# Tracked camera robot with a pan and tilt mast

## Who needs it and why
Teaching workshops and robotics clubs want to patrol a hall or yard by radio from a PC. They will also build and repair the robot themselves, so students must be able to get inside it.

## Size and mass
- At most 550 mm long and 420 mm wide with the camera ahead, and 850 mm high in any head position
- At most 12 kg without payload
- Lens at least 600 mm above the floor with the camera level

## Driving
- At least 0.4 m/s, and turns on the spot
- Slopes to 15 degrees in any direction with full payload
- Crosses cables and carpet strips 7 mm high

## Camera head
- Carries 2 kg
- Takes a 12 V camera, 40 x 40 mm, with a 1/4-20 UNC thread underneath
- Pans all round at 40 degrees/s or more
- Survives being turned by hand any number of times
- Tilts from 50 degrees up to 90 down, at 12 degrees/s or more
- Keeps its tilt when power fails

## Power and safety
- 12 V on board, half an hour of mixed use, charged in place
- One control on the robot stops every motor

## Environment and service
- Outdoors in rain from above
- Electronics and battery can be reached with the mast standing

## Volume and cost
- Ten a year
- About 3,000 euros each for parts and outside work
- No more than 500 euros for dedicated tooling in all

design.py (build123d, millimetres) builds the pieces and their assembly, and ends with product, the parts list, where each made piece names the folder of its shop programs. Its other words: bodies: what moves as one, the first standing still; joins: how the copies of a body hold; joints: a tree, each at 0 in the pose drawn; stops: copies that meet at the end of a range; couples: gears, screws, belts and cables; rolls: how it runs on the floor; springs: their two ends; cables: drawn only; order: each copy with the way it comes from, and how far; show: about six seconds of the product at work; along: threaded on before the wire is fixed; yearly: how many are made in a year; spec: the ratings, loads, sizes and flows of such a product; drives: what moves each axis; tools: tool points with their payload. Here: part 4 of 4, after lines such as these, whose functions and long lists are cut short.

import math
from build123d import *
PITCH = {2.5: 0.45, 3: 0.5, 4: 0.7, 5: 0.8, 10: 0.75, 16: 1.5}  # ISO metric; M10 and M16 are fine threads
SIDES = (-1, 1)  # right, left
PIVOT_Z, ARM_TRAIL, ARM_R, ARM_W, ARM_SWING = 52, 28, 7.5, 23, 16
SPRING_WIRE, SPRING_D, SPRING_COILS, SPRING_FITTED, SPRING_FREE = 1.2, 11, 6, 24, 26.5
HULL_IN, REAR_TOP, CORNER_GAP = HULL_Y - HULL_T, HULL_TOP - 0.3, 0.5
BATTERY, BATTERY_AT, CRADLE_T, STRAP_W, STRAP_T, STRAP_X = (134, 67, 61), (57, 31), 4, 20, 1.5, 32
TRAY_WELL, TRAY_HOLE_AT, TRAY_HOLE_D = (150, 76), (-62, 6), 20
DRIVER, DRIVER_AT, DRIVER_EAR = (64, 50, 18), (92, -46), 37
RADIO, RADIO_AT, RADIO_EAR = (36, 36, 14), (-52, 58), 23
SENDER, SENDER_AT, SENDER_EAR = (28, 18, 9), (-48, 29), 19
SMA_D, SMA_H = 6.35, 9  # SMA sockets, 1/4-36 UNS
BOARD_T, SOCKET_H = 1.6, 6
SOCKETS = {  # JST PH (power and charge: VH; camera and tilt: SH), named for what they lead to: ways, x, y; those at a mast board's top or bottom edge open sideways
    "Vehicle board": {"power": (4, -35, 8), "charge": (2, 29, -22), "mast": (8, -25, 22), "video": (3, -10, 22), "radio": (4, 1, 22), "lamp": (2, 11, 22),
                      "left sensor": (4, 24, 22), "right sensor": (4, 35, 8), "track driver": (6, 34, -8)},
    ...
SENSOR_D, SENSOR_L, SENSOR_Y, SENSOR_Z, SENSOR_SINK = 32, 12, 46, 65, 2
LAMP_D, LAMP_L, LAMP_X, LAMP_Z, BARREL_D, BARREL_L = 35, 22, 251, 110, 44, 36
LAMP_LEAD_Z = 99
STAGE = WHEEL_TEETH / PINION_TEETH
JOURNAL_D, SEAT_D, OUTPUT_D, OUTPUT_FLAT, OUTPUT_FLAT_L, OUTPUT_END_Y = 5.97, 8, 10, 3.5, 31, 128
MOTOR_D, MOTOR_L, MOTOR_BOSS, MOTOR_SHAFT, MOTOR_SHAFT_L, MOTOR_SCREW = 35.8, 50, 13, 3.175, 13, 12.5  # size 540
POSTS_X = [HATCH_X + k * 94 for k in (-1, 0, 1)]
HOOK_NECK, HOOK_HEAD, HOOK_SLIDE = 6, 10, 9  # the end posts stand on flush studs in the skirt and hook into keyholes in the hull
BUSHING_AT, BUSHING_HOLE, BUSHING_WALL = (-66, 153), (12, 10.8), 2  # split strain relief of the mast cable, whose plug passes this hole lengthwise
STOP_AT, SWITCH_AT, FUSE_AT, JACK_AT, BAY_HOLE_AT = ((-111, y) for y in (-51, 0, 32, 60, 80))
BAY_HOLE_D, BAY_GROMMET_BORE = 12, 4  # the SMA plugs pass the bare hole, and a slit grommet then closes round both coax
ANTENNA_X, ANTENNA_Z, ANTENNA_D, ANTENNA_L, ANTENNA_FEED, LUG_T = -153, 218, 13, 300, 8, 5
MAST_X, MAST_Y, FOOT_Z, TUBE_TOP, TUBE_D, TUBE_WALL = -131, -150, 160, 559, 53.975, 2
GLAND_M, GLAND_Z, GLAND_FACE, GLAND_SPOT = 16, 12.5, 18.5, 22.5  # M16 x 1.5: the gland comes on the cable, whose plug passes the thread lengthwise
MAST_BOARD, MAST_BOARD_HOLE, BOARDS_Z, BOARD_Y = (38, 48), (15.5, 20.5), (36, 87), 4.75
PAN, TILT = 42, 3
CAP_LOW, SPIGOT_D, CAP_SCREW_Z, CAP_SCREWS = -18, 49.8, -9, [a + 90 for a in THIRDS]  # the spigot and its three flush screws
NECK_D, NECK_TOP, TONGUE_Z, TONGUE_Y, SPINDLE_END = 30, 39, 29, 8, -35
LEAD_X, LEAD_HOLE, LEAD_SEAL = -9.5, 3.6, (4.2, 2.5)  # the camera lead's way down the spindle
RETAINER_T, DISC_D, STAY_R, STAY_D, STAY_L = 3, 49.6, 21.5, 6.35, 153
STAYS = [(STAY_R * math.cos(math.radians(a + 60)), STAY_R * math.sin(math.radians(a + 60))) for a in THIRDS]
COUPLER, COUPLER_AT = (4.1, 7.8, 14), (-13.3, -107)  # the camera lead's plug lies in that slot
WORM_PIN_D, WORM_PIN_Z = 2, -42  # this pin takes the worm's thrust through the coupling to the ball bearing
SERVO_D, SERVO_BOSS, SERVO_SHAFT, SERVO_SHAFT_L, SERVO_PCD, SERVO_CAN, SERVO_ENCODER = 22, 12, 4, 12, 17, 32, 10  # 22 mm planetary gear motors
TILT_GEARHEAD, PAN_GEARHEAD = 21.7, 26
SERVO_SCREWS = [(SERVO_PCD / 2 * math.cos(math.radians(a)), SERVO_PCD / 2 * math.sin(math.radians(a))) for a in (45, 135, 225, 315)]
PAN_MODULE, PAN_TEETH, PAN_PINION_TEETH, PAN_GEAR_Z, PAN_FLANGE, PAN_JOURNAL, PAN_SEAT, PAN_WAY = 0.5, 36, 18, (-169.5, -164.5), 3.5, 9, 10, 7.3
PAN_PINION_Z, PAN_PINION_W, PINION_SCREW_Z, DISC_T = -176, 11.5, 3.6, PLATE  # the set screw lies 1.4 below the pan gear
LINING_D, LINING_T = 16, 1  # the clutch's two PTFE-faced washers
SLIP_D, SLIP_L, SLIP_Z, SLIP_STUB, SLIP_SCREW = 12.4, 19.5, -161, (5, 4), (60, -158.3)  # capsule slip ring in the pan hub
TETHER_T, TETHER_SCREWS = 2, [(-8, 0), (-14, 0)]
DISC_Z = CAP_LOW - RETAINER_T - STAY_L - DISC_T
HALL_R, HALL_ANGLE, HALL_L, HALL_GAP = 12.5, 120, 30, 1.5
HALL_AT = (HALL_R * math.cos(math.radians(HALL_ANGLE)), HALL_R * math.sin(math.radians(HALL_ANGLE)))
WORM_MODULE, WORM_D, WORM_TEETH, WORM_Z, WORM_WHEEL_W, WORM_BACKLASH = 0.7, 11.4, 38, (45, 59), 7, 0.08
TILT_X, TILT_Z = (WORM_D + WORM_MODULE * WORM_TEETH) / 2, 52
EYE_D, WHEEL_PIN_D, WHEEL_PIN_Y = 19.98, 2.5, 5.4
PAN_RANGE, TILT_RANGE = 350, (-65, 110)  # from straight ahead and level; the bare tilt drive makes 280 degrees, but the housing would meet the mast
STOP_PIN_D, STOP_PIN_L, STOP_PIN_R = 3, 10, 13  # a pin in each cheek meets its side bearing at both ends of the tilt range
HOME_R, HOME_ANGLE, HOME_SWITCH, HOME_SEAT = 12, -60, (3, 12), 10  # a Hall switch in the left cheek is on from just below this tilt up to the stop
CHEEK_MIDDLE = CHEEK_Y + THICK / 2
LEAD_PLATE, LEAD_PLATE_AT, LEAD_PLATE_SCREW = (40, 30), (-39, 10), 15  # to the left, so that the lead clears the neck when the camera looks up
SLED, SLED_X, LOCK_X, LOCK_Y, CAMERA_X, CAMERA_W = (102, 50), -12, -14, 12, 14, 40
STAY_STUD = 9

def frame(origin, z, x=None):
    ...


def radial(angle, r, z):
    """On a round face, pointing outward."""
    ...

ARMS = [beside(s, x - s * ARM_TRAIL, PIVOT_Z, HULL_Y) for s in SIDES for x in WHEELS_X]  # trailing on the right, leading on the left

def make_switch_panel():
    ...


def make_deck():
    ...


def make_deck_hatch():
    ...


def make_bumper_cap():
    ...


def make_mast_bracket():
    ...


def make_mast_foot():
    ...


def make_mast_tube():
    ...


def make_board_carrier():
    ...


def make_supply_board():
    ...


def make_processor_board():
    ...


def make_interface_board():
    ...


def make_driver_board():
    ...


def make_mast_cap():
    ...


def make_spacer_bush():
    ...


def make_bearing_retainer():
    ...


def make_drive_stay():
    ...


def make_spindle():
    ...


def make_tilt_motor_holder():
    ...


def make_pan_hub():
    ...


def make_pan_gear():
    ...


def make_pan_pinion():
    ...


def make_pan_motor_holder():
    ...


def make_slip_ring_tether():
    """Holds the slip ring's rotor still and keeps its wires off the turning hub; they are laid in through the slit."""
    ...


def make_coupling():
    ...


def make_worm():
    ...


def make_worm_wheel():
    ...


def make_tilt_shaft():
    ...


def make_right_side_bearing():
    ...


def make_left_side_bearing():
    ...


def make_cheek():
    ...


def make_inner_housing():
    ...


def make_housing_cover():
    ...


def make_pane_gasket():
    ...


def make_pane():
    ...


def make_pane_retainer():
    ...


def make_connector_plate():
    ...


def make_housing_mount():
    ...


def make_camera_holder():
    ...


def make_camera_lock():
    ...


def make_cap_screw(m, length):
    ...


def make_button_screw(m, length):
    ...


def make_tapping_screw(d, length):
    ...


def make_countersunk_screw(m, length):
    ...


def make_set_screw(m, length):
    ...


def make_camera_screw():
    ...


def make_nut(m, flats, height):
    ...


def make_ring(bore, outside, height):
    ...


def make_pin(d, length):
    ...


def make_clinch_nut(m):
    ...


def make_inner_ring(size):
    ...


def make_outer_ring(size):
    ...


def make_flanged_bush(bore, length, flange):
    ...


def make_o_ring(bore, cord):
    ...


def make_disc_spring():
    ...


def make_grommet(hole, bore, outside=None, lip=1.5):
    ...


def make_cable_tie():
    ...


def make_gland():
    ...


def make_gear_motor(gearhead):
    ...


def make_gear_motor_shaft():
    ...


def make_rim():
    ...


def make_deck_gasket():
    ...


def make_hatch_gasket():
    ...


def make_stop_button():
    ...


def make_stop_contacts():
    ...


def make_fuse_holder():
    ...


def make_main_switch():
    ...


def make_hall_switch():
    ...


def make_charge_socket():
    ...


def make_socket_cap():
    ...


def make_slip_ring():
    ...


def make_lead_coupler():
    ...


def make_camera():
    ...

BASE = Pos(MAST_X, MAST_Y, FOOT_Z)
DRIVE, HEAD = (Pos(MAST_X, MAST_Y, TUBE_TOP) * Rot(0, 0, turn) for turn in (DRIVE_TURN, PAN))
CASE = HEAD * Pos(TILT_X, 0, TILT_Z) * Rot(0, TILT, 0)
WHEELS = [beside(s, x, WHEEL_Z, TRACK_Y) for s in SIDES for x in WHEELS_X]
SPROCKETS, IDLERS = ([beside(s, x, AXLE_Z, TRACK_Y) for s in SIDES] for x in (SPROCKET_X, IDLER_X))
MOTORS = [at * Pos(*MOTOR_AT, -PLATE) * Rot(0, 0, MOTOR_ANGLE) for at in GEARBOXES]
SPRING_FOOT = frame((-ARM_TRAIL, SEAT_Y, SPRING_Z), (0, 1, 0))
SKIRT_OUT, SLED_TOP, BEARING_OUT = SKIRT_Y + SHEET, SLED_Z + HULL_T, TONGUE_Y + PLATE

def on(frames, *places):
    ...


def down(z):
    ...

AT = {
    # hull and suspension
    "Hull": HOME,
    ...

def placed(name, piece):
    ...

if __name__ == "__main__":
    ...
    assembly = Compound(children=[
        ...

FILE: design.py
        *placed("Bumper cap", make_bumper_cap()),  # Bumper cap
        *placed("Bumper screw", make_button_screw(5, 10)),  # Bumper screw
        *placed("Switch panel", make_switch_panel()),  # Switch panel
        *placed("Panel nut", make_clinch_nut(3)),  # Panel nut
        *placed("Stop button", make_stop_button()),  # Stop button
        *placed("Stop button nut", make_nut(22, 27, 3)),  # Stop button nut
        *placed("Stop contacts", make_stop_contacts()),  # Stop contacts
        *placed("Fuse holder", make_fuse_holder()),  # Fuse holder
        *placed("Main switch", make_main_switch()),  # Main switch
        *placed("Switch nut", make_nut(12, 14, 2)),  # Switch nut
        *placed("Charge socket", make_charge_socket()),  # Charge socket
        *placed("Charge socket nut", make_nut(8, 13, 4)),  # Charge socket nut
        *placed("Socket cap", make_socket_cap()),  # Socket cap
        *placed("Panel grommet", make_grommet(BAY_HOLE_D, BAY_GROMMET_BORE)),  # Panel grommet
        *placed("Panel screw", make_button_screw(3, 6)),  # Panel screw
        *placed("Deck gasket", make_deck_gasket()),  # Deck gasket
        *placed("Deck", make_deck()),  # Deck
        *placed("Deck hatch", make_deck_hatch()),  # Deck hatch
        *placed("Hatch gasket", make_hatch_gasket()),  # Hatch gasket
        *placed("Rear deck screw", make_button_screw(3, 8)),  # Rear deck screw
        *placed("Front deck screw", make_tapping_screw(2.9, 9.5)),  # Front deck screw
        *placed("Rim", make_rim()),  # Rim
        *placed("Mast bracket", make_mast_bracket()),  # Mast bracket
        *placed("Mast bolt", make_cap_screw(5, 25)),  # Mast bolt
        *placed("Mast foot", make_mast_foot()),  # Mast foot
        *placed("Foot bolt", make_cap_screw(5, 16)),  # Foot bolt
        *placed("Gland", make_gland()),  # Gland
        *placed("Board carrier", make_board_carrier()),  # Board carrier
        *placed("Collar nut", make_nut(4, 7, 3.2)),  # Collar nut
        *placed("Carrier screw", make_cap_screw(3, 8)),  # Carrier screw
        *placed("Supply board", make_supply_board()),  # Supply board
        *placed("Interface board", make_interface_board()),  # Interface board
        *placed("Driver board", make_driver_board()),  # Driver board
        *placed("Processor board", make_processor_board()),  # Processor board
        *placed("Board screw", make_tapping_screw(2.2, 6.5)),  # Board screw
        *placed("Mast tube", make_mast_tube()),  # Mast tube
        *placed("Collar washer", make_ring(4.3, 9, 0.8)),  # Collar washer
        *placed("Collar screw", make_button_screw(4, 10)),  # Collar screw
        *placed("Mast cap", make_mast_cap()),  # Mast cap
        *placed("Cap seal", make_o_ring(47, 1.5)),  # Cap seal
        *placed("Cap screw", make_countersunk_screw(3, 8)),  # Cap screw
        *placed("Pan bearing outer ring", make_outer_ring(6805)),  # Pan bearing outer ring
        *placed("Pan bearing inner ring", make_inner_ring(6805)),  # Pan bearing inner ring
        *placed("Spacer bush", make_spacer_bush()),  # Spacer bush
        *placed("Bearing retainer", make_bearing_retainer()),  # Bearing retainer
        *placed("Drive stay", make_drive_stay()),  # Drive stay
        *placed("Pan motor holder", make_pan_motor_holder()),  # Pan motor holder
        *placed("Stay screw", make_cap_screw(3, 10)),  # Stay screw
        *placed("Pan motor", make_gear_motor(PAN_GEARHEAD)),  # Pan motor
        *placed("Pan motor shaft", make_gear_motor_shaft()),  # Pan motor shaft
        *placed("Pan motor screw", make_cap_screw(2.5, 8)),  # Pan motor screw
        *placed("Pan pinion", make_pan_pinion()),  # Pan pinion
        *placed("Pinion set screw", make_set_screw(3, 3)),  # Pinion set screw
        *placed("Hall switch", make_hall_switch()),  # Hall switch
        *placed("Hall switch nut", make_nut(4, 7, 2)),  # Hall switch nut
        *placed("Pan hub", make_pan_hub()),  # Pan hub
        *placed("Slip ring", make_slip_ring()),  # Slip ring
        *placed("Slip ring rotor", make_pin(SLIP_STUB[0], SLIP_STUB[1] + 3)),  # Slip ring rotor
        *placed("Slip ring set screw", make_set_screw(3, 3)),  # Slip ring set screw
        *placed("Slip ring tether", make_slip_ring_tether()),  # Slip ring tether
        *placed("Tether screw", make_cap_screw(2.5, 6)),  # Tether screw
        *placed("Lead coupler", make_lead_coupler()),  # Lead coupler
        *placed("Clutch spring", make_disc_spring()),  # Clutch spring
        *placed("Clutch washer", make_ring(PAN_SEAT + 0.1, LINING_D, LINING_T)),  # Clutch washer
        *placed("Pan gear", make_pan_gear()),  # Pan gear
        *placed("Clutch nut", make_nut(10, 12, 2)),  # Clutch nut
        *placed("Index magnet", make_pin(3, 2)),  # Index magnet
        *placed("Spindle", make_spindle()),  # Spindle
        *placed("Spindle seal", make_o_ring(24.5, 2)),  # Spindle seal
        *placed("Lead seal", make_ring(2.6, *LEAD_SEAL)),  # Lead seal
        *placed("Worm bush", make_flanged_bush(6, 8, 12)),  # Worm bush
        *placed("Worm bearing outer ring", make_outer_ring(686)),  # Worm bearing outer ring
        *placed("Worm bearing inner ring", make_inner_ring(686)),  # Worm bearing inner ring
        *placed("Worm", make_worm()),  # Worm
        *placed("Coupling", make_coupling()),  # Coupling
        *placed("Motor set screw", make_set_screw(3, 4)),  # Motor set screw
        *placed("Worm pin", make_pin(WORM_PIN_D, 12)),  # Worm pin
        *placed("Tilt motor holder", make_tilt_motor_holder()),  # Tilt motor holder
        *placed("Holder screw", make_countersunk_screw(3, 8)),  # Holder screw
        *placed("Tilt motor", make_gear_motor(TILT_GEARHEAD)),  # Tilt motor
        *placed("Tilt motor shaft", make_gear_motor_shaft()),  # Tilt motor shaft
        *placed("Tilt motor screw", make_cap_screw(2.5, 6)),  # Tilt motor screw
        *placed("Dowel", make_pin(4, 8)),  # Dowel
        *placed("Right side bearing", make_right_side_bearing()),  # Right side bearing
        *placed("Left side bearing", make_left_side_bearing()),  # Left side bearing
        *placed("Tilt magnet", make_pin(3, 2)),  # Tilt magnet
        *placed("Cross screw", make_button_screw(5, 25)),  # Cross screw
        *placed("Tilt bush", make_flanged_bush(8, 5.5, 15)),  # Tilt bush
        *placed("Worm wheel", make_worm_wheel()),  # Worm wheel
        *placed("Tilt shaft", make_tilt_shaft()),  # Tilt shaft
        *placed("Wheel pin", make_pin(WHEEL_PIN_D, 12)),  # Wheel pin
        *placed("Cheek", make_cheek()),  # Cheek
        *placed("Stop pin", make_pin(STOP_PIN_D, STOP_PIN_L)),  # Stop pin
        *placed("Tilt switch", make_pin(*HOME_SWITCH)),  # Tilt switch
        *placed("Switch sleeve", make_ring(1.3, HOME_SWITCH[0], 9)),  # Switch sleeve
        *placed("Cheek set screw", make_set_screw(3, 10)),  # Cheek set screw
        *placed("Cheek washer", make_ring(5.3, 10, 1)),  # Cheek washer
        *placed("Cheek nut", make_nut(5, 8, 2.5)),  # Cheek nut
        *placed("Inner housing", make_inner_housing()),  # Inner housing
        *placed("Pane gasket", make_pane_gasket()),  # Pane gasket
        *placed("Pane", make_pane()),  # Pane
        *placed("Pane retainer", make_pane_retainer()),  # Pane retainer
        *placed("Pane screw", make_button_screw(3, 16)),  # Pane screw
        *placed("Pane nut", make_nut(3, 5.5, 2.4)),  # Pane nut
        *placed("Connector plate", make_connector_plate()),  # Connector plate
        *placed("Lead grommet", make_grommet(5, 3)),  # Lead grommet
        *placed("Lead tie", make_cable_tie()),  # Lead tie
        *placed("Connector plate screw", make_tapping_screw(2.9, 6.5)),  # Connector plate screw
        *placed("Housing mount", make_housing_mount()),  # Housing mount
        *placed("Mount screw", make_cap_screw(3, 14)),  # Mount screw
        *placed("Camera holder", make_camera_holder()),  # Camera holder
        *placed("Camera", make_camera()),  # Camera
        *placed("Camera screw", make_camera_screw()),  # Camera screw
        *placed("Camera lock", make_camera_lock()),  # Camera lock
        *placed("Lock screw", make_cap_screw(3, 12)),  # Lock screw
        *placed("Housing cover", make_housing_cover()),  # Housing cover
        *placed("Cover screw", make_tapping_screw(3.5, 6.5)),  # Cover screw
    ])


# ---- Pieces
SHEET_AL, BAR_AL, STEEL, SHAFTING, STAINLESS = "aluminium 5052-H32", "aluminium 6061-T6", "steel C45", "stainless steel 303", "stainless steel 304"
PINION_STEEL, BRASS, ACETAL, NYLON = "alloy steel 42CrMo4", "brass C360", "acetal (POM)", "PA12"
METAL, SILVER, GREY, CASE_GREY, DARK = "aluminium", "#b4b8bc paint", "#9a9c98 paint", "#8c8e8a paint", "#55585c paint"
BLACK, BLUE, RUBBER = "black plastic", "#3553b0 plastic", "black rubber"
TRACK_MOTOR = "brushed DC motor 540, 12 V, 9000 rpm, 0.027 N m, 0.075 N m at 7 A"
PAN_MOTOR_NAME = "planetary gear motor 22 mm, 12 V, 16 rpm, 0.4 N m at 0.3 A, encoder"
TILT_MOTOR_NAME = "planetary gear motor 22 mm, 12 V, 90 rpm, 0.25 N m at 0.45 A, encoder"
STOP = "latching mushroom stop button 22 mm, metal head, 2 NC, 20 A 12 V"
SLIP_RING = "capsule slip ring 12.4 x 19.5, 12 ways of 2 A"


def thread(male, d, pitch, start, end, at=(0, 0)):
    return {"male": male, "d": d, "pitch": pitch, "from": [*at, start], "to": [*at, end]}


def unit(name, material, finish, grams, *threads):
    return {"bought": name, "material": material, "finish": finish, "grams": grams, **({"threads": list(threads)} if threads else {})}


def flanged_bush(bore, length, flange, grams):
    return unit(f"flanged composite bush {bore} x {bore + 2} x {length}, flange {flange}", "mild steel strip with sintered bronze and PTFE lining", "tin-plated steel", grams)


def panel_nut(m, pitch, flats, height, grams):
    return unit(f"thin panel nut M{m}x{pitch}, hexagon {flats}, {height} thick, brass", "brass", "nickel", grams, thread(False, m, pitch, 0, height))


def gear_motor(name, grams):
    return unit(name, "steel and zinc", "steel", grams, *(thread(False, 2.5, PITCH[2.5], 0, -4, at) for at in SERVO_SCREWS))


MADE = {
    "Hull": (SHEET_AL, DARK),
    "Arm bracket": (NYLON, BLACK),
    "Arm spring": (STAINLESS, "stainless steel"),
    "Swing arm": (NYLON, BLACK),
    "Pivot bush": (SHAFTING, "stainless steel"),
    "Wheel axle": (BAR_AL, METAL),
    "Road wheel": (ACETAL, BLACK),
    "Tyre": ("rubber NBR", RUBBER),
    "Motor plate": (BAR_AL, METAL),
    "Motor ring": (BAR_AL, METAL),
    "Motor pinion": (BRASS, "brass"),
    "First pinion shaft": (PINION_STEEL, "steel"),
    "Second pinion shaft": (PINION_STEEL, "steel"),
    "Output shaft": (SHAFTING, "stainless steel"),
    "Gear wheel": (STEEL, "steel"),
    "Gear case": (NYLON, BLACK),
    "Gearbox post": (BAR_AL, METAL),
    "Bearing plate": (BAR_AL, METAL),
    "Sprocket": (NYLON, BLACK),
    "Idler axle": ("aluminium 7075-T6", METAL),
    "Cross bar": (BAR_AL, METAL),
    "Idler": (ACETAL, BLACK),
    "Skirt": (SHEET_AL, GREY),
    "Skirt hatch": (SHEET_AL, GREY),
    "Skirt post": (BAR_AL, METAL),
    "Hook post": (BAR_AL, METAL),
    "Return roller": (ACETAL, BLACK),
    "Hull nose": (NYLON, SILVER),
    "Battery cradle": (NYLON, BLACK),
    "Tray": (SHEET_AL, SILVER),
    "Vehicle board": ("FR4", "green plastic"),
    "Backing plate": (BAR_AL, METAL),
    "Upper body": (NYLON, SILVER),
    "Bumper arm": (STAINLESS, "stainless steel"),
    "Bumper": ("aluminium 6063-T6", SILVER),
    "Bumper cap": (NYLON, SILVER),
    "Switch panel": (SHEET_AL, "black paint"),
    "Deck": ("ABS", BLUE),
    "Deck hatch": ("ABS", BLUE),
    "Mast bracket": (BAR_AL, METAL),
    "Mast foot": (BAR_AL, METAL),
    "Board carrier": (NYLON, "white plastic"),
    "Supply board": ("FR4", "green plastic"),
    "Interface board": ("FR4", "green plastic"),
    "Driver board": ("FR4", "green plastic"),
    "Processor board": ("FR4", "green plastic"),
    "Mast tube": (BAR_AL, METAL),
    "Mast cap": (BAR_AL, METAL),
    "Spacer bush": (BAR_AL, METAL),
    "Bearing retainer": (BAR_AL, METAL),
    "Drive stay": (BAR_AL, METAL),
    "Pan motor holder": (BAR_AL, METAL),
    "Pan pinion": (STEEL, "steel"),
    "Pan hub": (BRASS, "brass"),
    "Slip ring tether": (NYLON, BLACK),
    "Pan gear": (BRASS, "brass"),
    "Spindle": (BAR_AL, METAL),
    "Worm": (SHAFTING, "stainless steel"),
    "Coupling": (SHAFTING, "stainless steel"),
    "Tilt motor holder": (BAR_AL, METAL),
    "Right side bearing": (BAR_AL, METAL),
    "Left side bearing": (BAR_AL, METAL),
    "Worm wheel": ("phosphor bronze", "bronze"),
    "Tilt shaft": (SHAFTING, "stainless steel"),
    "Cheek": (BAR_AL, METAL),
    "Inner housing": (SHEET_AL, CASE_GREY),
    "Pane gasket": ("rubber EPDM", RUBBER),
    "Pane": ("acrylic", "clear"),
    "Pane retainer": (SHEET_AL, CASE_GREY),
    "Connector plate": (SHEET_AL, METAL),
    "Housing mount": (BAR_AL, METAL),
    "Camera holder": (SHEET_AL, METAL),
    "Camera lock": (SHEET_AL, METAL),
    "Housing cover": (SHEET_AL, CASE_GREY),
    "Rear arm spring": (STAINLESS, "stainless steel"),
}
STANDARD = {
    "Pivot nut": "CLINCH M5",
    "Bracket nut": "CLINCH M4",
    "Flange nut": "CLINCH M4",
    "Bracket screw": "ISO7380 M4x10",
    "Pivot screw": "ISO7380 M5x35",
    "Wheel clip": "DIN6799 6",
    "Track motor screw": "ISO10642 M3x8",
    "Inner post screw": "ISO7380 M4x10",
    "Output bearing outer ring": "BEARING 6800",
    "Output bearing inner ring": "BEARING 6800",
    "Outer post screw": "ISO7380 M4x10",
    "Gearbox spacer": "STANDOFF M4x12",
    "Gearbox dowel": "ISO2338 4x12",
    "Gearbox screw": "ISO7380 M4x12",
    "Sprocket washer": "ISO7089 M4",
    "Sprocket screw": "ISO4762 M4x16",
    "Idler bearing outer ring": "BEARING 688",
    "Idler bearing inner ring": "BEARING 688",
    "Idler washer": "ISO7089 M5",
    "Idler screw": "ISO4762 M5x80",
    "Skirt stud": "STUD M4x10",
    "Skirt nut": "CLINCH M3",
    "Hatch ear screw": "ISO7380 M3x6",
    "Hatch screw": "ISO7380 M4x12",
    "Roller clip": "DIN6799 6",
    "Skirt post screw": "ISO7380 M4x10",
    "Nose screw": "TAPPING 3.5x13",
    "Cradle screw": "ISO7380 M4x8",
    "Tray nut": "CLINCH M3",
    "Lip nut": "CLINCH M4",
    "Standoff": "STANDOFF M3x8",
    "Electronics screw": "ISO7380 M3x6",
    "Tray screw": "ISO7380 M4x8",
    "Backing plate screw": "ISO4762 M4x25",
    "Body screw": "ISO7380 M4x8",
    "Antenna nut": "ISO4035 M8",
    "Bumper arm screw": "ISO4762 M5x12",
    "Bumper screw": "ISO7380 M5x10",
    "Panel nut": "CLINCH M3",
    "Charge socket": "JACK 5.5x2.1",
    "Panel screw": "ISO7380 M3x6",
    "Rear deck screw": "ISO7380 M3x8",
    "Front deck screw": "TAPPING 2.9x9.5",
    "Mast bolt": "ISO4762 M5x25",
    "Foot bolt": "ISO4762 M5x16",
    "Gland": "GLAND M16",
    "Collar nut": "ISO4032 M4",
    "Carrier screw": "ISO4762 M3x8",
    "Board screw": "TAPPING 2.2x6.5",
    "Collar washer": "ISO7089 M4",
    "Collar screw": "ISO7380 M4x10",
    "Cap seal": "ORING 47x1.5",
    "Cap screw": "ISO10642 M3x8",
    "Pan bearing outer ring": "BEARING 6805",
    "Pan bearing inner ring": "BEARING 6805",
    "Stay screw": "ISO4762 M3x10",
    "Pan motor screw": "ISO4762 M2.5x8",
    "Pinion set screw": "ISO4026 M3x3",
    "Hall switch nut": "ISO4035 M4",
    "Slip ring set screw": "ISO4026 M3x3",
    "Tether screw": "ISO4762 M2.5x6",
    "Index magnet": "MAGNET 3x2",
    "Spindle seal": "ORING 24.5x2",
    "Worm bearing outer ring": "BEARING 686",
    "Worm bearing inner ring": "BEARING 686",
    "Motor set screw": "ISO4026 M3x4",
    "Worm pin": "ISO2338 2x12",
    "Holder screw": "ISO10642 M3x8",
    "Tilt motor screw": "ISO4762 M2.5x6",
    "Dowel": "ISO2338 4x8",
    "Tilt magnet": "MAGNET 3x2",
    "Cross screw": "ISO7380 M5x25",
    "Wheel pin": "ISO2338 2.5x12",
    "Stop pin": "ISO2338 3x10",
    "Cheek set screw": "ISO4026 M3x10",
    "Cheek washer": "ISO7089 M5",
    "Cheek nut": "ISO4035 M5",
    "Pane screw": "ISO7380 M3x16",
    "Pane nut": "ISO4032 M3",
    "Connector plate screw": "TAPPING 2.9x6.5",
    "Mount screw": "ISO4762 M3x14",
    "Lock screw": "ISO4762 M3x12",
    "Cover screw": "TAPPING 3.5x6.5",
}
UNITS = {
    "Arm bush": flanged_bush(8, 5.5, 15, 2),
    "Pivot washer": unit("large or penny washer ISO7093 M5, 15 x 1, zinc steel", "mild steel", "zinc steel", 1.21),
    "Motor plate bush": flanged_bush(6, 4, 12, 1.1),
    "Track motor": unit(TRACK_MOTOR, "steel", "zinc steel", 158, *(thread(False, 3, 0.5, 0, -4.5, (0, s * MOTOR_SCREW)) for s in SIDES)),
    "Track motor shaft": unit(TRACK_MOTOR, STEEL, "steel", 1),
    "Bearing plate bush": flanged_bush(6, 4, 12, 1.1),
    "Track": unit("link track chain, 19 mm pitch, 80 wide, 55 cored links with stainless hinge pins 2 x 80", ACETAL, BLACK, 760),
    "Range sensor": unit("ultrasonic range sensor 32 mm, sealed, 5 V 20 mA", "ABS", BLACK, 14),
    "Headlamp": unit("LED spot lamp 35 mm, sealed, 12 V 2 W", "aluminium", "#30343a plastic", 30),
    "Battery": unit("sealed lead-acid battery 12 V 3.2 Ah, 134 x 67 x 61", "ABS", "dark grey plastic", 1300),
    "Battery strap": unit("hook and loop strap 20 x 300", "fabric", "black fabric", 6),
    "Lifting strap": unit("webbing carrying loop 20 wide, 300 round", "fabric", "black fabric", 6),
    "Tray grommet": unit("rubber grommet for a 20 mm hole, 20 x 15, 1.5 mm panel", "rubber", RUBBER, 1.8),
    "Track driver": unit("dual DC motor driver 6 to 24 V, 2 x 10 A, 15 A peak, with current limit", "aluminium", "black paint", 70),
    "Radio modem": unit("serial radio modem 433 MHz, SMA socket, 5 V 0.1 A", "aluminium", METAL, 24),
    "Video sender": unit("video transmitter 5.8 GHz 25 mW, SMA socket, 12 V 0.1 A", "aluminium", METAL, 9),
    "Strain relief": unit("strain relief bushing, hole 12 x 10.8, round cord 6", "PA6", BLACK, 1.56),
    "Antenna": unit("rod antenna 433 MHz, 300 mm, M8 stud, SMA socket", "PVC", BLACK, 45, thread(True, 8, 1.25, 0, -12)),
    "Video aerial": unit("stub aerial 5.8 GHz on an SMA bulkhead socket", "PVC", BLACK, 7, thread(True, SMA_D, 0.706, 0, -LUG_T - SMA_H)),
    "Video aerial nut": unit("SMA panel nut 1/4-36 UNS, hexagon 8, 2 thick", "brass", "gold", 0.4, thread(False, SMA_D, 0.706, 0, 2)),
    "Stop button": unit(STOP, "aluminium", METAL, 35, thread(True, 22, 1.5, 0, -13)),
    "Stop button nut": panel_nut(22, 1.5, 27, 3, 6.5),
    "Stop contacts": unit(STOP, "PA6", "grey plastic", 20),
    "Fuse holder": unit("panel fuse holder 5 x 20 with 15 A fuse", "bakelite", BLACK, 8, thread(True, 12, 1, 0, -9)),
    "Main switch": unit("toggle switch M12, on-off, SPST, 20 A 12 V", "brass", "chrome", 25, thread(True, 12, 1, 0, 11)),
    "Switch nut": panel_nut(12, 1, 14, 2, 1),
    "Charge socket nut": panel_nut(8, 1, 13, 4, 3.2),
    "Socket cap": unit("rubber dust cap for a 5.5 mm DC socket", "rubber", RUBBER, 0.4),
    "Panel grommet": unit("slit rubber grommet for a 12 mm hole, 12 x 4, 1.5 mm panel", "rubber", RUBBER, 0.8),
    "Deck gasket": unit("self-adhesive EPDM foam tape 3 x 2, 620 long", "foam", RUBBER, 0.6),
    "Hatch gasket": unit("self-adhesive EPDM foam tape 2.5 x 2, 385 long", "foam", RUBBER, 0.3),
    "Rim": unit("rubber edge trim for 2.5 mm panels, 950 long", "rubber EPDM", RUBBER, 65),
    "Pan motor": gear_motor(PAN_MOTOR_NAME, 95),
    "Pan motor shaft": unit(PAN_MOTOR_NAME, STEEL, "steel", 2),
    "Hall switch": unit("Hall switch M4 x 30, 5 V", "stainless steel", "stainless steel", 3, thread(True, 4, 0.7, 0, -HALL_L)),
    "Slip ring": unit(SLIP_RING, "PC", BLACK, 5),
    "Slip ring rotor": unit(SLIP_RING, "PC", BLACK, 0.3),
    "Lead coupler": unit("in-line plug and socket, 4 ways of 1 A, 1.25 mm pitch", "PA6", "white plastic", 0.4),
    "Clutch spring": unit("Belleville washer 20 x 10.2 x 0.8, 730 N as fitted", "spring steel", "blackened steel", 1.5),
    "Clutch washer": unit("composite thrust washer 10 x 16 x 1, PTFE-faced", "mild steel strip with sintered bronze and PTFE lining", "tin-plated steel", 0.9),
    "Clutch nut": panel_nut(10, 0.75, 12, 2, 0.8),
    "Lead seal": unit("silicone tube 2.5 x 4.5, 2.5 long", "silicone", RUBBER, 0.03),
    "Worm bush": flanged_bush(6, 8, 12, 1.8),
    "Tilt motor": gear_motor(TILT_MOTOR_NAME, 88),
    "Tilt motor shaft": unit(TILT_MOTOR_NAME, STEEL, "steel", 2),
    "Tilt bush": flanged_bush(8, 5.5, 15, 2),
    "Tilt switch": unit("Hall switch 3 x 12, sensing sideways, 5 to 24 V, open collector", "stainless steel", "stainless steel", 0.5),
    "Switch sleeve": unit("silicone grommet tube 1.3 x 3, 9 long", "silicone", RUBBER, 0.06),
    "Lead grommet": unit("rubber grommet for a 5 mm hole, 5 x 3, 1.5 mm panel", "rubber", RUBBER, 0.2),
    "Lead tie": unit("nylon tie 2.5 wide, closed on a 2.6 lead", "PA6", BLACK, 0.1),
    "Camera": unit("colour video camera 40 x 40 with lens, 12 V 0.15 A", "aluminium", "black paint", 120, thread(False, 6.35, 1.27, 0, 6)),
    "Camera screw": unit("camera screw 1/4-20 UNC x 1/4", "stainless steel", "stainless steel", 4, thread(True, 6.35, 1.27, 0, -6.35)),
}
PIECES = {name: {"folder": name.lower().replace(" ", "_"), "material": material, "finish": finish} for name, (material, finish) in MADE.items()}
PIECES |= {name: {"bought": size} for name, size in STANDARD.items()} | UNITS
for name, finish in {"Hatch screw": "blackened steel", "Rear deck screw": "blackened steel", "Gland": "#2a62c8 plastic"}.items():
    PIECES[name]["finish"] = finish
PIECES["Drive stay"]["threads"] = [thread(True, 3, PITCH[3], STAY_L, STAY_L + STAY_STUD)]
PIECES["Pan hub"]["threads"] = [thread(True, PAN_SEAT, PITCH[PAN_SEAT], DISC_Z + DISC_T + 0.5, PAN_GEAR_Z[0])]
PIECES["Upper body"]["inside"] = "black paint"
PIECES["Pan motor holder"]["threads"] = [thread(False, 4, PITCH[4], 0, DISC_T, HALL_AT), *(thread(False, 2.5, PITCH[2.5], 0, DISC_T, at) for at in TETHER_SCREWS)]
PIECES["Mast cap"]["threads"] = [thread(False, 3, PITCH[3], CAP_LOW, CAP_LOW + 8, at) for at in STAYS]


# ---- Copies
def copies(*names):
    """All copies of the pieces named; a name with a number stands for itself."""
    return [copy for name in names for copy in ([f"{name}-{k + 1}" for k in range(len(AT[name]))] if name in AT else [name])]


def share(k, n, *names):
    """Of each piece, the copies that belong to the k-th of n like units."""
    return [copy for name in names for copy in copies(name)[k * len(AT[name]) // n:(k + 1) * len(AT[name]) // n]]


def place(copy):
    name, number = copy.rsplit("-", 1)
    return AT[name][int(number) - 1]


def point(at, *xyz):
    return [round(v, 3) for v in (at * Pos(*xyz)).position]


def heading(at, *way):
    return [round(v, 5) + 0 for v in (at * Pos(*way)).position - at.position]


def join(kind, piece, *others):
    """Each copy of the piece, with the one of the other pieces' copies that it belongs to."""
    return [[copy, mate, kind] for copy, mate in zip(copies(piece), [mate for mate in copies(*others) for _ in range(len(copies(piece)) // len(copies(*others)))])]


# ---- Bodies and joints
HANDS = ("right", "left")
BODIES = {"hull": ["Hull-1"]}
JOINTS, COUPLES, STOPS, SPRINGS = [], [], [], []
ARM_SPRINGS = [copy for k in range(2) for copy in share(k, 2, "Rear arm spring", "Arm spring")]  # in the order of the arms


def hinge(name, base, members, at, axis=(0, 0, 1), **more):
    BODIES[name] = copies(*members)
    JOINTS.append({"name": name, "type": "hinge", "on": base, "moves": name, "at": point(at, 0, 0, 0), "axis": heading(at, *axis), **more})


def gears(follows, drive, ratio, *between):
    COUPLES.append({"follows": follows, "drive": drive, "ratio": ratio, "between": list(between)})


def runs_on_track(follows, wheel, k):
    COUPLES.append({"follows": follows, "drive": f"{HANDS[k]} track", "between": [wheel, f"Sprocket-{k + 1}"], "belt": f"Track-{k + 1}"})


for k, (s, hand) in enumerate(zip(SIDES, HANDS)):
    first, second, output = share(k, 2, "Gear wheel")
    forward, n = (0, 0, s), k + 1
    hinge(f"{hand} track", "hull", [output, *share(k, 2, "Output shaft", "Output bearing inner ring", "Sprocket", "Sprocket washer", "Sprocket screw")], SPROCKETS[k], forward)
    hinge(f"{hand} second shaft", "hull", [second, f"Second pinion shaft-{n}"], place(second), forward)
    hinge(f"{hand} first shaft", "hull", [first, f"First pinion shaft-{n}"], place(first), forward)
    hinge(f"{hand} motor", "hull", share(k, 2, "Track motor shaft", "Motor pinion"), MOTORS[k], forward)
    hinge(f"{hand} idler", "hull", share(k, 2, "Idler", "Idler bearing outer ring"), IDLERS[k], forward)
    gears(f"{hand} second shaft", f"{hand} track", -STAGE, f"Second pinion shaft-{n}", output)
    gears(f"{hand} first shaft", f"{hand} second shaft", -STAGE, f"First pinion shaft-{n}", second)
    gears(f"{hand} motor", f"{hand} first shaft", -STAGE, f"Motor pinion-{n}", first)
    runs_on_track(f"{hand} idler", f"Idler-{n}", k)
for k, pivot in enumerate(ARMS):
    n, arm = k + 1, f"arm {k + 1}"
    hinge(arm, "hull", share(k, len(ARMS), "Swing arm", "Arm bush", "Wheel axle", "Wheel clip"), place(f"Swing arm-{n}"), (0, 0, -1), range=[0, ARM_SWING])
    hinge(f"road wheel {n}", arm, share(k, len(ARMS), "Road wheel", "Tyre"), WHEELS[k], (0, 0, SIDES[2 * k // len(ARMS)]))
    runs_on_track(f"road wheel {n}", f"Tyre-{2 * n}", 2 * k // len(ARMS))
    STOPS += [{"joint": arm, "at": angle, "between": [f"Swing arm-{n}", f"Arm bracket-{n}"]} for angle in (0, ARM_SWING)]
    SPRINGS.append({"copy": ARM_SPRINGS[k], "from": [arm, point(pivot * SPRING_FOOT, 0, 0, 0)], "to": ["hull", point(pivot * SPRING_FOOT, 0, 0, SPRING_FITTED)]})
for k, roller in enumerate(copies("Return roller")):
    hinge(f"return roller {k + 1}", "hull", [roller], place(roller), (0, 0, SIDES[k // len(POSTS_X)]))
BODIES["socket cap"] = copies("Socket cap")  # pulled off for charging
JOINTS.append({"name": "socket cap", "type": "slide", "on": "hull", "moves": "socket cap", "at": point(place("Socket cap-1"), 0, 0, 0), "axis": [0, 0, 1], "range": [0, 20], "loose": True})
# The clutch nut is set until the head slips at 1.2 N m, about 730 N on the PTFE faces; the slip ring lets a hand turn it any number of times
# The pan gear turns with the head by the friction of that clutch
hinge("pan", "hull", ["Spindle", "Spindle seal", "Lead seal", "Pan bearing inner ring", "Pan hub", "Slip ring", "Slip ring set screw", "Lead coupler", "Clutch spring", "Clutch washer", "Pan gear", "Clutch nut",
                      "Index magnet", "Worm bush", "Worm bearing outer ring", "Tilt motor holder", "Holder screw", "Tilt motor", "Tilt motor screw",
                      "Dowel", "Right side bearing", "Left side bearing", "Tilt magnet", "Cross screw", "Tilt bush"], HEAD, range=[s * PAN_RANGE - PAN for s in SIDES])
hinge("pan motor", "hull", ["Pan motor shaft", "Pan pinion", "Pinion set screw"], place("Pan pinion-1"))
hinge("tilt", "pan", list(AT)[list(AT).index("Worm wheel"):], CASE, (0, 1, 0), range=[angle - TILT for angle in TILT_RANGE])
hinge("worm", "pan", ["Worm", "Coupling", "Motor set screw", "Worm pin", "Worm bearing inner ring", "Tilt motor shaft"], HEAD)
STOPS += [{"joint": "tilt", "at": angle - TILT, "between": ["Stop pin-1", "Right side bearing-1"]} for angle in TILT_RANGE]
# The pan gears run in lithium grease and the worm in waterproof PTFE grease, which keeps its friction near 0.12
gears("pan motor", "pan", -PAN_TEETH / PAN_PINION_TEETH, "Pan pinion-1", "Pan gear-1")
gears("worm", "tilt", -WORM_TEETH, "Worm-1", "Worm wheel-1")

ROLLER_POSTS = [post for k in range(2) for post in (f"Hook post-{2 * k + 1}", f"Skirt post-{k + 1}", f"Hook post-{2 * k + 2}")]
# Of the pressed joins, nuts, studs and standoffs are clinched into the sheet, the tyres are stretched into their grooves and the rim grips the wall by its lips
# The battery straps close by hook and loop; sensors, lamp, gear cases and the slip ring's tether are bedded in silicone
# Silicone also seals the switch panel on its shelf, the two coax in their grommet and the mast bracket in its window
# Set screws, the clutch nut and the screws in tapped metal go in with threadlocker, which also seals the cap's screws
JOINS = [pair for kind, *names in [
    ("press", "Pivot nut", "Hull"), ("press", "Bracket nut", "Hull"), ("press", "Flange nut", "Hull"), ("press", "Skirt stud", "Skirt"), ("press", "Skirt nut", "Skirt"),
    ("press", "Tray nut", "Tray"), ("press", "Lip nut", "Tray"), ("press", "Standoff", "Tray"), ("press", "Panel nut", "Switch panel"),
    ("press", "Motor plate bush", "Motor plate"), ("press", "Bearing plate bush", "Bearing plate"), ("press", "Motor pinion", "Track motor shaft"), ("press", "Motor ring", "Track motor"),
    ("press", "Gearbox spacer", "Bearing plate"), ("press", "Gearbox dowel", "Bearing plate"), ("glue", "Gear case", "Motor plate"), ("press", "Arm bush", "Swing arm"),
    ("press", "Gear wheel", *(copy for k in range(2) for copy in share(k, 2, "First pinion shaft", "Second pinion shaft", "Output shaft"))),
    ("press", "Output bearing outer ring", "Bearing plate"), ("press", "Output bearing inner ring", "Output shaft"), ("press", "Idler bearing outer ring", "Idler"),
    ("press", "Tyre", "Road wheel"), ("press", "Wheel axle", "Swing arm"), ("snap", "Wheel clip", "Wheel axle"), ("snap", "Roller clip", *ROLLER_POSTS),
    ("snap", "Strain relief", "Upper body"), ("glue", "Range sensor", "Hull nose"), ("glue", "Headlamp", "Hull nose"), ("glue", "Bumper cap", "Bumper"),
    ("tie", "Battery strap", "Battery"), ("tie", "Lifting strap", "Battery"), ("press", "Rim", "Upper body"), ("glue", "Deck gasket", "Upper body"), ("glue", "Hatch gasket", "Deck hatch"),
    ("glue", "Index magnet", "Pan hub"), ("glue", "Slip ring rotor", "Slip ring tether"), ("glue", "Lead coupler", "Tilt motor holder"), ("press", "Lead seal", "Spindle"),
    ("press", "Pan bearing inner ring", "Spindle"), ("press", "Worm bush", "Spindle"), ("press", "Worm bearing outer ring", "Spindle"), ("press", "Dowel", "Spindle"),
    ("press", "Tilt bush", "Right side bearing", "Left side bearing"), ("press", "Wheel pin", "Worm wheel"), ("press", "Wheel pin", "Tilt shaft"),
    ("press", "Worm pin", "Worm"), ("press", "Worm pin", "Coupling"), ("press", "Stop pin", "Cheek"), ("glue", "Tilt magnet", "Left side bearing"), ("glue", "Tilt switch", "Cheek-2"), ("glue", "Switch sleeve", "Cheek-2"),
] for pair in join(kind, *names)]


# ---- Order of assembly
OUT, IN = (0, 0, 1), (0, 0, -1)


def put(*names, way=OUT, travel=30):
    """One step for each direction that the copies come from."""
    steps = {}
    for copy in copies(*names):
        steps.setdefault(tuple(heading(place(copy), *way)), []).append(copy)
    return [{"put": members, "from": list(direction), "travel": travel} for direction, members in steps.items()]


def each(*names, way=OUT, travel=30):
    return [step for name in names for step in put(name, way=way, travel=travel)]


def group(name, steps, way=OUT, travel=60, path=None):
    """Built aside on its first copy, then put in from that copy's direction way."""
    steps = [{"put": steps[0]["put"]}, *steps[1:]]
    move = {"path": path} if path else {"from": heading(place(steps[0]["put"][0]), *way), "travel": travel}
    return [{"group": name, "steps": steps}, {"put": [f"@{name}"], **move}]


def gearbox(k):
    def mine(*names, **move):
        return put(*share(k, 2, *names), **move)

    name, wheels = f"{HANDS[k]} gearbox", share(k, 2, "Gear wheel")
    shafts = [group(f"{HANDS[k]} {shaft.lower()}", mine(shaft) + put(wheel, way=IN, travel=40)) for shaft, wheel in zip(("First pinion shaft", "Second pinion shaft", "Output shaft"), wheels)]
    motor = mine("Track motor", "Track motor shaft") + mine("Motor ring") + mine("Motor pinion")
    plate = mine("Bearing plate") + mine("Gearbox spacer", way=IN) + mine("Gearbox dowel") + mine("Bearing plate bush") + mine("Output bearing outer ring", "Output bearing inner ring", way=IN)
    return group(name, mine("Motor plate") + mine("Motor plate bush") + group(f"{HANDS[k]} motor", motor, IN) + mine("Track motor screw")
                 + mine("Gearbox post") + mine("Inner post screw") + sum(shafts, []) + mine("Gear case", travel=80) + group(f"{HANDS[k]} bearing plate", plate) + mine("Outer post screw"),
                 path=[[0, -SIDES[k] * (OUTPUT_END_Y - HULL_IN + 0.6), 0], [500, 0, 0]]) + mine("Gearbox screw")


def idler(k):
    rings = [share(2 * k + n, 4, "Idler bearing outer ring", "Idler bearing inner ring") for n in range(2)]
    return group(f"{HANDS[k]} idler", put(f"Idler-{k + 1}") + put(*rings[0]) + put(*rings[1]))


def skirt(k):
    def mine(*names, **move):
        return put(*share(k, 2, *names), **move)

    outward = (0, 0, -SIDES[k])
    posts = [group(f"roller post {n + 1}", put(ROLLER_POSTS[n]) + put(f"Return roller-{n + 1}", travel=60) + put(f"Roller clip-{n + 1}", way=(-1, 0, 0)), way) for n, way in enumerate((IN, OUT, IN), 3 * k)]
    plate = mine("Skirt") + mine("Skirt stud", way=IN) + mine("Skirt nut") + mine("Skirt hatch", way=outward) + mine("Hatch ear screw")
    return posts[1] + mine("Skirt post screw") + group(f"{HANDS[k]} skirt", plate + posts[0] + posts[2], path=[[HOOK_SLIDE, 0, 0], [0, SIDES[k] * 110, 0]]) + mine("Hatch screw")


def suspension(k):
    def mine(*names, **move):
        return put(*share(k, len(ARMS), *names), **move)

    arm = mine("Swing arm") + mine("Arm bush") + mine("Wheel axle", way=IN, travel=70) + group(f"road wheel {k + 1}", mine("Road wheel") + mine("Tyre")) + mine("Wheel clip", way=(-1, 0, 0))
    sprung = mine("Arm bracket") + put(ARM_SPRINGS[k], way=IN) + group(f"swing arm {k + 1}", arm, (0, -1, 0)) + mine("Pivot bush", way=IN, travel=40)
    return group(f"suspension {k + 1}", sprung) + mine("Bracket screw") + mine("Pivot washer") + mine("Pivot screw", travel=40)


RIGHT, AHEAD = (0, -1, 0), (1, 0, 0)
# The spindle is pressed into the upper pan bearing while a tubular anvil backs its inner ring; the lower bearing follows, pressed by its inner ring, so no force passes the balls
DRIVE_UNIT = (
    put("Mast cap") + put("Cap seal", way=IN) + put(*share(1, 2, "Pan bearing outer ring", "Pan bearing inner ring"), travel=40)
    + group("spindle", put("Spindle") + put("Spindle seal", way=IN, travel=60) + put("Lead seal", "Worm bush") + put("Worm bearing outer ring", "Worm bearing inner ring") + put("Dowel"), travel=80)
    + put("Spacer bush", travel=50) + put(*share(0, 2, "Pan bearing outer ring", "Pan bearing inner ring")) + put("Bearing retainer", way=IN)
    + put("Worm", travel=100) + put("Coupling", way=IN) + put("Worm pin")
    + group("tilt motor", put("Tilt motor holder") + put("Tilt motor", "Tilt motor shaft", way=IN, travel=110) + put("Tilt motor screw", travel=55), IN)
    + put(*share(0, 2, "Holder screw")) + put("Motor set screw") + put("Lead coupler", way=(-1, 0, 0))
    + group("pan hub", put("Pan hub") + put("Index magnet") + put("Slip ring", "Slip ring rotor") + put("Slip ring set screw") + put("Clutch spring", way=IN) + put("Clutch washer-1")
            + put("Pan gear", way=IN) + put("Clutch washer-2") + put("Clutch nut"), IN) + put(*share(1, 2, "Holder screw")) + put("Drive stay", way=IN)
    + group("pan motor", put("Pan motor holder") + put("Slip ring tether", way=IN) + put("Tether screw") + put("Pan motor", "Pan motor shaft", way=IN)
            + each("Pan motor screw", "Pan pinion", "Pinion set screw", "Hall switch", "Hall switch nut"), IN) + put("Stay screw")
    + group("right side bearing", put("Right side bearing") + put("Tilt bush-1")) + group("left side bearing", put("Left side bearing") + each("Tilt bush-2", "Tilt magnet"), IN) + put("Cross screw")
    + put("Worm wheel", way=AHEAD) + put("Tilt shaft", travel=60) + put("Wheel pin")
    + group("right cheek", put("Cheek-1") + put("Stop pin-1")) + group("left cheek", put("Cheek-2") + each("Stop pin-2", "Tilt switch", "Switch sleeve"), IN) + each("Cheek washer", "Cheek nut", "Cheek set screw"))
HOUSING = (
    group("inner housing", put("Inner housing") + each("Pane gasket", "Pane", "Pane retainer", "Pane screw", "Pane nut")
          + group("connector plate", put("Connector plate") + put("Lead grommet")) + put("Connector plate screw") + put("Lead tie", travel=70))  # the tie is slid down the lead and drawn tight there
    + each("Housing mount", "Mount screw", travel=70) + group("camera", put("Camera holder") + each("Camera lock", "Camera", "Camera screw"), travel=70)
    + each("Lock screw", "Housing cover", travel=70) + put("Cover screw"))
MAST = (
    put("Mast bracket") + group("foot", put("Mast foot") + put("Gland")) + put("Foot bolt")
    + group("boards", put("Board carrier") + put("Collar nut", way=IN, travel=10) + each("Supply board", "Interface board", "Driver board", "Processor board", "Board screw")) + put("Carrier screw", travel=120)
    + group("column", put("Mast tube") + group("drive unit", DRIVE_UNIT, travel=270) + put("Cap screw"), travel=130) + each("Collar washer", "Collar screw"))

ORDER = (
    [{"put": ["Hull-1"]}] + each("Pivot nut", "Bracket nut", "Flange nut", travel=10) + gearbox(0) + gearbox(1)
    + [step for k in range(len(ARMS)) for step in suspension(k)]
    + each("Sprocket", "Sprocket washer", "Sprocket screw", travel=50) + [{"put": copies("Cross bar"), "from": list(AHEAD), "travel": 50}] + put("Idler axle")
    + group("nose", put("Hull nose") + each("Range sensor", "Headlamp"), AHEAD, 90) + put("Nose screw") + idler(0) + idler(1) + each("Idler washer", "Idler screw", travel=90)
    + skirt(0) + skirt(1) + [{"put": copies("Track"), "in_place": "wound"}]  # laid round the wheels and closed with its last pin
    + each("Battery cradle", "Cradle screw", travel=100) + group("battery", put("Battery") + put("Lifting strap", way=AHEAD, travel=90), travel=100) + [{"put": copies("Battery strap"), "in_place": "tied"}]
    + group("tray", put("Tray") + each("Tray nut", "Lip nut", "Tray grommet") + put("Standoff", way=IN) + each("Vehicle board", "Track driver", "Radio modem", "Video sender", "Electronics screw"))
    + put("Tray screw") + put("Backing plate", way=(0, 1, 0)) + put("Backing plate screw")
    + group("upper body", put("Upper body") + each("Strain relief", "Antenna", "Antenna nut", "Video aerial", "Video aerial nut") + put("Bumper arm", way=AHEAD, travel=40) + put("Bumper arm screw")
            + group("bumper", put("Bumper") + put("Bumper cap"), IN) + put("Bumper screw"), travel=110) + put("Body screw")
    + group("mast", MAST, RIGHT) + put("Mast bolt") + HOUSING
    + group("switch panel", put("Switch panel") + put("Panel nut", travel=10) + each("Panel grommet", "Stop button", "Stop button nut") + put("Stop contacts", way=IN) + put("Main switch", way=IN)
            + each("Fuse holder", "Switch nut", "Charge socket", "Charge socket nut", "Socket cap", travel=40), travel=100)
    + each("Panel screw", "Deck gasket", "Deck", "Front deck screw") + group("hatch", put("Deck hatch") + put("Hatch gasket", way=IN)) + each("Rear deck screw", "Rim"))


# ---- Cables
def run(*corners, body="hull", at=Location(), reach=24):
    """Points and directions along straight runs between the corners, which are rounded."""
    corners = [(at * Pos(*corner)).position for corner in corners]
    legs = [b - a for a, b in zip(corners, corners[1:])]
    room = [leg.length / (1 if k in (0, len(legs) - 1) else 2) for k, leg in enumerate(legs)]
    way = [(corners[0], legs[0])]
    for k, corner in enumerate(corners[1:-1]):
        cut = min(room[k], room[k + 1], reach)
        way += [(corner - legs[k].normalized() * cut, legs[k]), (corner + legs[k + 1].normalized() * cut, legs[k + 1])]
    way.append((corners[-1], legs[-1]))
    way = [now for now, before in zip(way, [None] + way) if not before or (now[0] - before[0]).length > 1]
    return [[body, [round(v, 2) for v in spot], [round(v, 4) + 0 for v in leg.normalized()]] for spot, leg in way]


def out_of(at, length):
    """A lead's end on a terminal, and the first corner in front of it."""
    return [point(at, 0, 0, 0), point(at, 0, 0, length)]


def into(at, length):
    return out_of(at, length)[::-1]


def socket(board, name):
    _, x, y = SOCKETS[board][name]
    if board != "Vehicle board" and abs(y) == MAST_BOARD[1] / 2:
        return AT[board][0] * frame((x, y, BOARD_T + 2.4), (0, y, 0))
    return AT[board][0] * Pos(x, y, BOARD_T + SOCKET_H)


def terminal(k, offset=0):
    """Terminal -1, 0 or 1 of the track driver, or its signal socket."""
    x, y, z = DRIVER
    return AT["Track driver"][0] * (Pos(offset, 6 - y / 2, z + SOCKET_H) if k is None else Pos(k * x / 4 + offset, y / 2 - 6, z + SOCKET_H))


def cable(d, colour, *runs):
    return {"d": d, "finish": f"{colour} plastic", "through": sum(runs, [])}


def vehicle(name, offset=0):
    return socket("Vehicle board", name) * Pos(offset, 0, 0)


def via(at, spot, way):
    return [["hull", point(at, *spot), heading(at, *Vector(way).normalized())]]


def in_mast(*xyz):
    return point(BASE, *xyz)


PLUS, MINUS = (AT["Battery"][0] * Pos(s * 58, 0, BATTERY[2] + 6) for s in SIDES)
FUSE_TIP, FUSE_SIDE = AT["Fuse holder"][0] * down(-32), AT["Fuse holder"][0] * radial(0, 5.5, -22)
SWITCH_IN, SWITCH_OUT = (AT["Main switch"][0] * Pos(x, 0, 0) * down(-28) for x in (-9.5, 0))
STOP_IN, STOP_OUT = (AT["Stop contacts"][0] * frame((15, y, -30), (1, 0, 0)) for y in (8, -8))
JACK_PINS = [AT["Charge socket"][0] * Pos(0, s * 1.6, 0) * down(-13) for s in SIDES]
BRUSHES = [at * Pos(0, s * 12, 0) * down(-MOTOR_L - 6) for at in MOTORS for s in SIDES]
PAN_PLUG, TILT_PLUG = (AT[motor][0] * Pos(4.5, 0, 0) * down(-gearhead - SERVO_CAN - SERVO_ENCODER - 1) for motor, gearhead in (("Pan motor", PAN_GEARHEAD), ("Tilt motor", TILT_GEARHEAD)))
(RADIO_SMA, RADIO_PLUG), (SENDER_SMA, SENDER_PLUG) = (on(AT[name], Pos(-x / 4, 0, z + SMA_H), Pos(x / 4, 0, z + SOCKET_H)) for name, (x, _, z) in (("Radio modem", RADIO), ("Video sender", SENDER)))
ANTENNA_SMA, AERIAL_SMA = AT["Antenna"][0] * radial(90, ANTENNA_D / 2 + SMA_H, ANTENNA_FEED), AT["Video aerial"][0] * down(-LUG_T - SMA_H)
POWER, TAP, LOGIC, LEAD, RIBBON = 3, 2, 1.6, 2.6, 1.2  # 2.5 and 1 mm2 wire, thin lead or coax, 1.5 mm2 wire or thin multicore, flat or thinnest cable
BUNDLE, MAST_CABLE = 2, 5.8  # four or six of the slip ring's wires; eight screened cores


def lane(k):
    """One of seven places round the tray's grommet."""
    return point(Pos(*TRAY_HOLE_AT) * Rot(0, 0, 65 + 360 / 7 * k), 5, 0, 0)[:2]


def motor_lead(k):
    brush, side, (x, y) = BRUSHES[k], 1 - 2 * (k // 2), lane(k)
    below, height = point(brush, 0, 0, 16), (178, 181, 172, 175)[k]
    return run(*out_of(brush, 16), (x, y, min(below[2], 104)), (x, y, height), *into(terminal(-side, 3 * SIDES[k % 2]), height - 150))


def nose_lead(start, name, k):
    """Along the battery's right side, so that it lifts out freely."""
    (x, y), z, height = lane(4 + k), 60 + 12 * k, (157, 164, 160.5)[k]
    return run(*start, (150, -20, z), (-20, -20, z), (x, y, z), (x, y, height), *into(vehicle(name), height - 139.6))


def down_the_tube(s):
    """From the slip ring's rotor through its tether and past the pan motor."""
    return run((-0.4, s * 1.05, SLIP_Z - SLIP_STUB[1]), (-0.4, s * 1.05, DISC_Z - 16), (-4, s * 12, DISC_Z - 38), (-4, s * 12, DISC_Z - 48), at=DRIVE)


def service_loop(board, name, drop=49):
    """Slack in front of the boards, so that the column lifts far enough to unplug the lead."""
    plug = socket(board, name)
    x, y, z = point(BASE.inverse() * plug, 0, 0, 0)
    a, b, low = math.copysign(1, x), math.copysign(1, y), z - drop
    way = [((16 * a, 16.2 * b, 128), IN), ((16 * a, 16.2 * b, low), IN), ((8.8 * a, 19.2 * b, low - 7.8), (-14.4 * a, 6 * b, 0)), ((1.6 * a, 22.3 * b, low), OUT), ((x, 20.6 * b, z - 8.3), OUT)]
    return [step for spot, direction in way for step in via(BASE, spot, direction)] + via(plug, (0, 0, 0), IN)


# Supply: the 12 V 3.2 Ah battery feeds all through the 15 A fuse and the main switch.
# Charging, 14.4 V 1 A: from the capped socket through a 1.5 A resettable fuse, a clamp diode and a blocking diode on the vehicle board to the main switch's live side, so the socket itself is dead.
# Motor rail, 12 V 15 A, cut by the stop button: track driver (2.5 mm2) and, through the vehicle board and the mast cable (2 A fuses and contacts), the mast's driver board (1.1 A at most).
# Logic rail, 12 V 1 A: vehicle board, which makes 5 V 1 A for itself, radio modem and range sensors and switches the headlamp; video sender; camera and tilt switch; supply board, which makes 5 V 0.5 A for the mast.
# Track motors: two 1.5 mm2 leads each from the track driver, which is set to limit each to 7 A and brakes them; the vehicle board ramps their speed at 1 m/s2, a third of what would tip the loaded robot.
# Pan and tilt motors with their encoders: six cores each from the driver board, which brakes them and limits pan to 0.5 A and tilt to 0.6 A (4 N m at the axis).
# Pan's Hall switch goes to the processor board; tilt's, which is found by tilting up, takes 12 V at the camera's plug and reports through the camera lead's fourth core and the interface board.
# Tilt motor and camera lead pass the slip ring, on 10 of its 12 ways; its SH plugs go lengthwise through the pan hub. The camera lead has a plug at the coupler and ferrules at the camera, and is threaded from below.
# The mast cable also carries RS232 to the interface board and the camera's video to the video sender. Modem and sender each have a coax with SMA plugs to an aerial of their own.
# The plugs on the leads' ends are not drawn
CABLES = [
    cable(POWER, "red", run(*out_of(PLUS, 74), (-80, 46, 177), (-103, 52, 164), (-103, 52, 138), *into(FUSE_TIP, 19))),
    cable(POWER, "red", run(*out_of(FUSE_SIDE, 36), (-76, 14, 147.5), *into(SWITCH_IN, 12))),
    cable(POWER, "red", run(*out_of(SWITCH_OUT, 12), (-76, -8, 148), *into(STOP_IN, 20))),
    cable(POWER, "red", run(*out_of(STOP_OUT, 30), (0, -56, 186), (60, -40, 186), *into(terminal(0, -3), 36))),
    cable(POWER, "black", run(*out_of(MINUS, 66), *into(terminal(0, 3), 20))),
    cable(TAP, "red", run(*out_of(SWITCH_OUT * Pos(0, 2.4, 0), 9), (-96, -22, 149), (-84, -34, 153), *into(vehicle("power", -6), 14))),
    cable(TAP, "red", run(*out_of(STOP_OUT * Pos(2.5, 0, 0), 16), *into(vehicle("power", 2), 20))),
    cable(TAP, "black", run(*out_of(MINUS * Pos(0, -2.4, 0), 64), (-30, -4, 167), *into(vehicle("power", -2), 27))),
    cable(TAP, "red", run(*out_of(SWITCH_IN * Pos(0, 2.4, 0), 9), (-104, -18, 153), (-80, -27, 164), *into(vehicle("power", 6), 24))),
    *(cable(TAP, colour, run(*out_of(pin, 14), (-80, 62 - 2 * s, 162), (-30, 10 - 2 * s, 192), *into(vehicle("charge", 2 * s), 50))) for s, pin, colour in zip(SIDES, JACK_PINS, ("red", "black"))),
    *(cable(LEAD, ("yellow", "blue")[k % 2], motor_lead(k)) for k in range(4)),
    cable(LEAD, "grey", run(*out_of(vehicle("track driver"), 24), *into(terminal(None), 14))),
    cable(LEAD, "grey", run(*out_of(vehicle("radio"), 26), *into(RADIO_PLUG, 20))),
    cable(LEAD, "grey", run(*out_of(vehicle("video"), 14), *into(SENDER_PLUG, 13))),
    *(cable(LEAD, "grey", nose_lead(out_of(at * down(-SENSOR_L - 4), 50), f"{hand} sensor", k)) for k, (at, hand) in enumerate(zip(AT["Range sensor"], HANDS))),
    cable(LOGIC, "grey", nose_lead([(LAMP_X - LAMP_L, 0, LAMP_LEAD_Z), (180, 0, LAMP_LEAD_Z)], "lamp", 2)),
    cable(LOGIC, "#8a8f94", run(*out_of(SENDER_SMA, 12), (BAY_HOLE_AT[0], BAY_HOLE_AT[1] - 1, 155), (BAY_HOLE_AT[0], BAY_HOLE_AT[1] - 1, 215), (-92, 70, 238), (-20, 70, 229), (4, 44, 229),
                                (-22, 22, 229), (-69, 18, 230), (-100, 30, 238), (-88, 58, 242), (-60, 86, 248), (-34, 64, 233), (-52, 12, 232), (-82, -8, 232), (-113, -4, 256), (-144, -14, 282),
                                *into(AERIAL_SMA, 25))),
    cable(LOGIC, "#1f8a55", run(*out_of(RADIO_SMA, 20), (BAY_HOLE_AT[0], BAY_HOLE_AT[1] + 1, 169), (BAY_HOLE_AT[0], BAY_HOLE_AT[1] + 1, 215), (-126, 44, 256), (-152, 32, 256), *into(ANTENNA_SMA, 12))),
    cable(MAST_CABLE, "black", run(*out_of(vehicle("mast"), 19), (-56, -62, 157), (BUSHING_AT[0], -84, BUSHING_AT[1]), (BUSHING_AT[0], -122, BUSHING_AT[1]), (BUSHING_AT[0] - 2, MAST_Y, FOOT_Z + GLAND_Z),
                                   in_mast(-3, 0, GLAND_Z), *into(socket("Supply board", "mast"), 2.5))),
    cable(RIBBON, "grey", run(*out_of(socket("Supply board", "driver"), 5.5), *into(socket("Driver board", "supply"), 5.5))),
    cable(RIBBON, "grey", run(*out_of(socket("Supply board", "interface"), 5), in_mast(6, -17, 38), *into(socket("Interface board", "supply"), 6))),
    cable(RIBBON, "grey", run(*out_of(socket("Interface board", "processor"), 5.5), *into(socket("Processor board", "interface"), 5.5))),
    cable(RIBBON, "grey", run(*out_of(socket("Processor board", "driver"), 7), *into(socket("Driver board", "processor"), 7))),
    cable(LOGIC, "grey", run(*out_of(AT["Hall switch"][0] * down(-HALL_L), 30)), service_loop("Processor board", "hall")),
    cable(LEAD, "grey", run(*out_of(PAN_PLUG, 2)), service_loop("Driver board", "pan")),
    cable(BUNDLE, "grey", down_the_tube(-1), service_loop("Driver board", "tilt")),
    cable(BUNDLE, "grey", down_the_tube(1), service_loop("Interface board", "camera", 25)),
    cable(BUNDLE, "grey", run(point(TILT_PLUG, 0, 0, 0), point(HEAD, 4.5, 0, SLIP_Z + SLIP_L), body="pan")),
    cable(BUNDLE, "grey", run((COUPLER_AT[0], 0, COUPLER_AT[1] - COUPLER[2] / 2), (COUPLER_AT[0], 0, -126), (-4, 0, -135), (-4, 0, SLIP_Z + SLIP_L), body="pan", at=HEAD)),
    cable(LEAD, "black", run((-11, 0, SLED_TOP + 28), (LEAD_PLATE_AT[0], 0, SLED_TOP + 28), (*LEAD_PLATE_AT, SLED_TOP + 8), (*LEAD_PLATE_AT, 15), (LEAD_PLATE_AT[0] + 9, 30, 15), (-4, 31, 15), body="tilt", at=CASE),
          run((TILT_X + 6, 31, TILT_Z + 5), (TILT_X + 6, 31, NECK_TOP + 9), (LEAD_X, 24, NECK_TOP + 9), (LEAD_X, 0, NECK_TOP + 9), (LEAD_X, 0, NECK_TOP - 8), (LEAD_X, 0, -42), (COUPLER_AT[0], 0, -52),
              (COUPLER_AT[0], 0, COUPLER_AT[1] + COUPLER[2] / 2), body="pan", at=HEAD)),
    cable(RIBBON, "grey", run((0, CHEEK_MIDDLE, HOME_SEAT + HOME_SWITCH[1]), (0, CHEEK_MIDDLE, 35), (0, 24.7, 35), (-22, 24.7, 35), (-32, 17, 35), (-47, 13, 35), (-47, 13, SLED_TOP + 28), (-30, 3, SLED_TOP + 28),
                              (-11, 3, SLED_TOP + 28), body="tilt", at=CASE)),
]

product = {
    "name": "Tracked camera robot with pan and tilt mast",
    "yearly": 10,
    "pieces": PIECES,
    "bodies": BODIES,
    "joins": JOINS,
    "joints": JOINTS,
    "couples": COUPLES,
    "stops": STOPS,
    "springs": SPRINGS,
    "drives": [
        *({"joint": f"{hand} track", "by": [f"Track motor-{k + 1}", f"Track motor shaft-{k + 1}"], "rated": 1.4, "peak": 3.8, "speed": 840} for k, hand in enumerate(HANDS)),
        {"joint": "pan", "by": ["Pan motor-1", "Pan motor shaft-1"], "rated": 0.7, "peak": 1.2, "speed": 48},  # the clutch sets the peak
        {"joint": "tilt", "by": ["Tilt motor-1", "Tilt motor shaft-1"], "rated": 2.2, "peak": 4, "speed": 14},  # the worm holds the load without power
    ],
    "tools": [{"on": "Camera holder-1", "at": point(place("Camera-1"), 0, 0, CAMERA_W / 2), "payload_kg": 2}],
    "rolls": {"along": [1, 0, 0], "wheels": [[f"{hand} track", f"Sprocket-{k + 1}"] for k, hand in enumerate(HANDS)]},  # the sprockets stand clear of the floor and drive on it through the tracks
    "cables": CABLES,
    "order": ORDER,
    "show": [
        {"move": {"roll": 300, "pan": -PAN}, "seconds": 1.5},
        {"move": {"pan": -150, "tilt": 35}, "seconds": 1.5},
        {"move": {"pan": 210, "tilt": -40}, "seconds": 2},
        {"move": {"roll": 0, "pan": 0, "tilt": 0}, "seconds": 1.5},
    ],
    "spec": {"grams": 9500, "volts": 12},
}
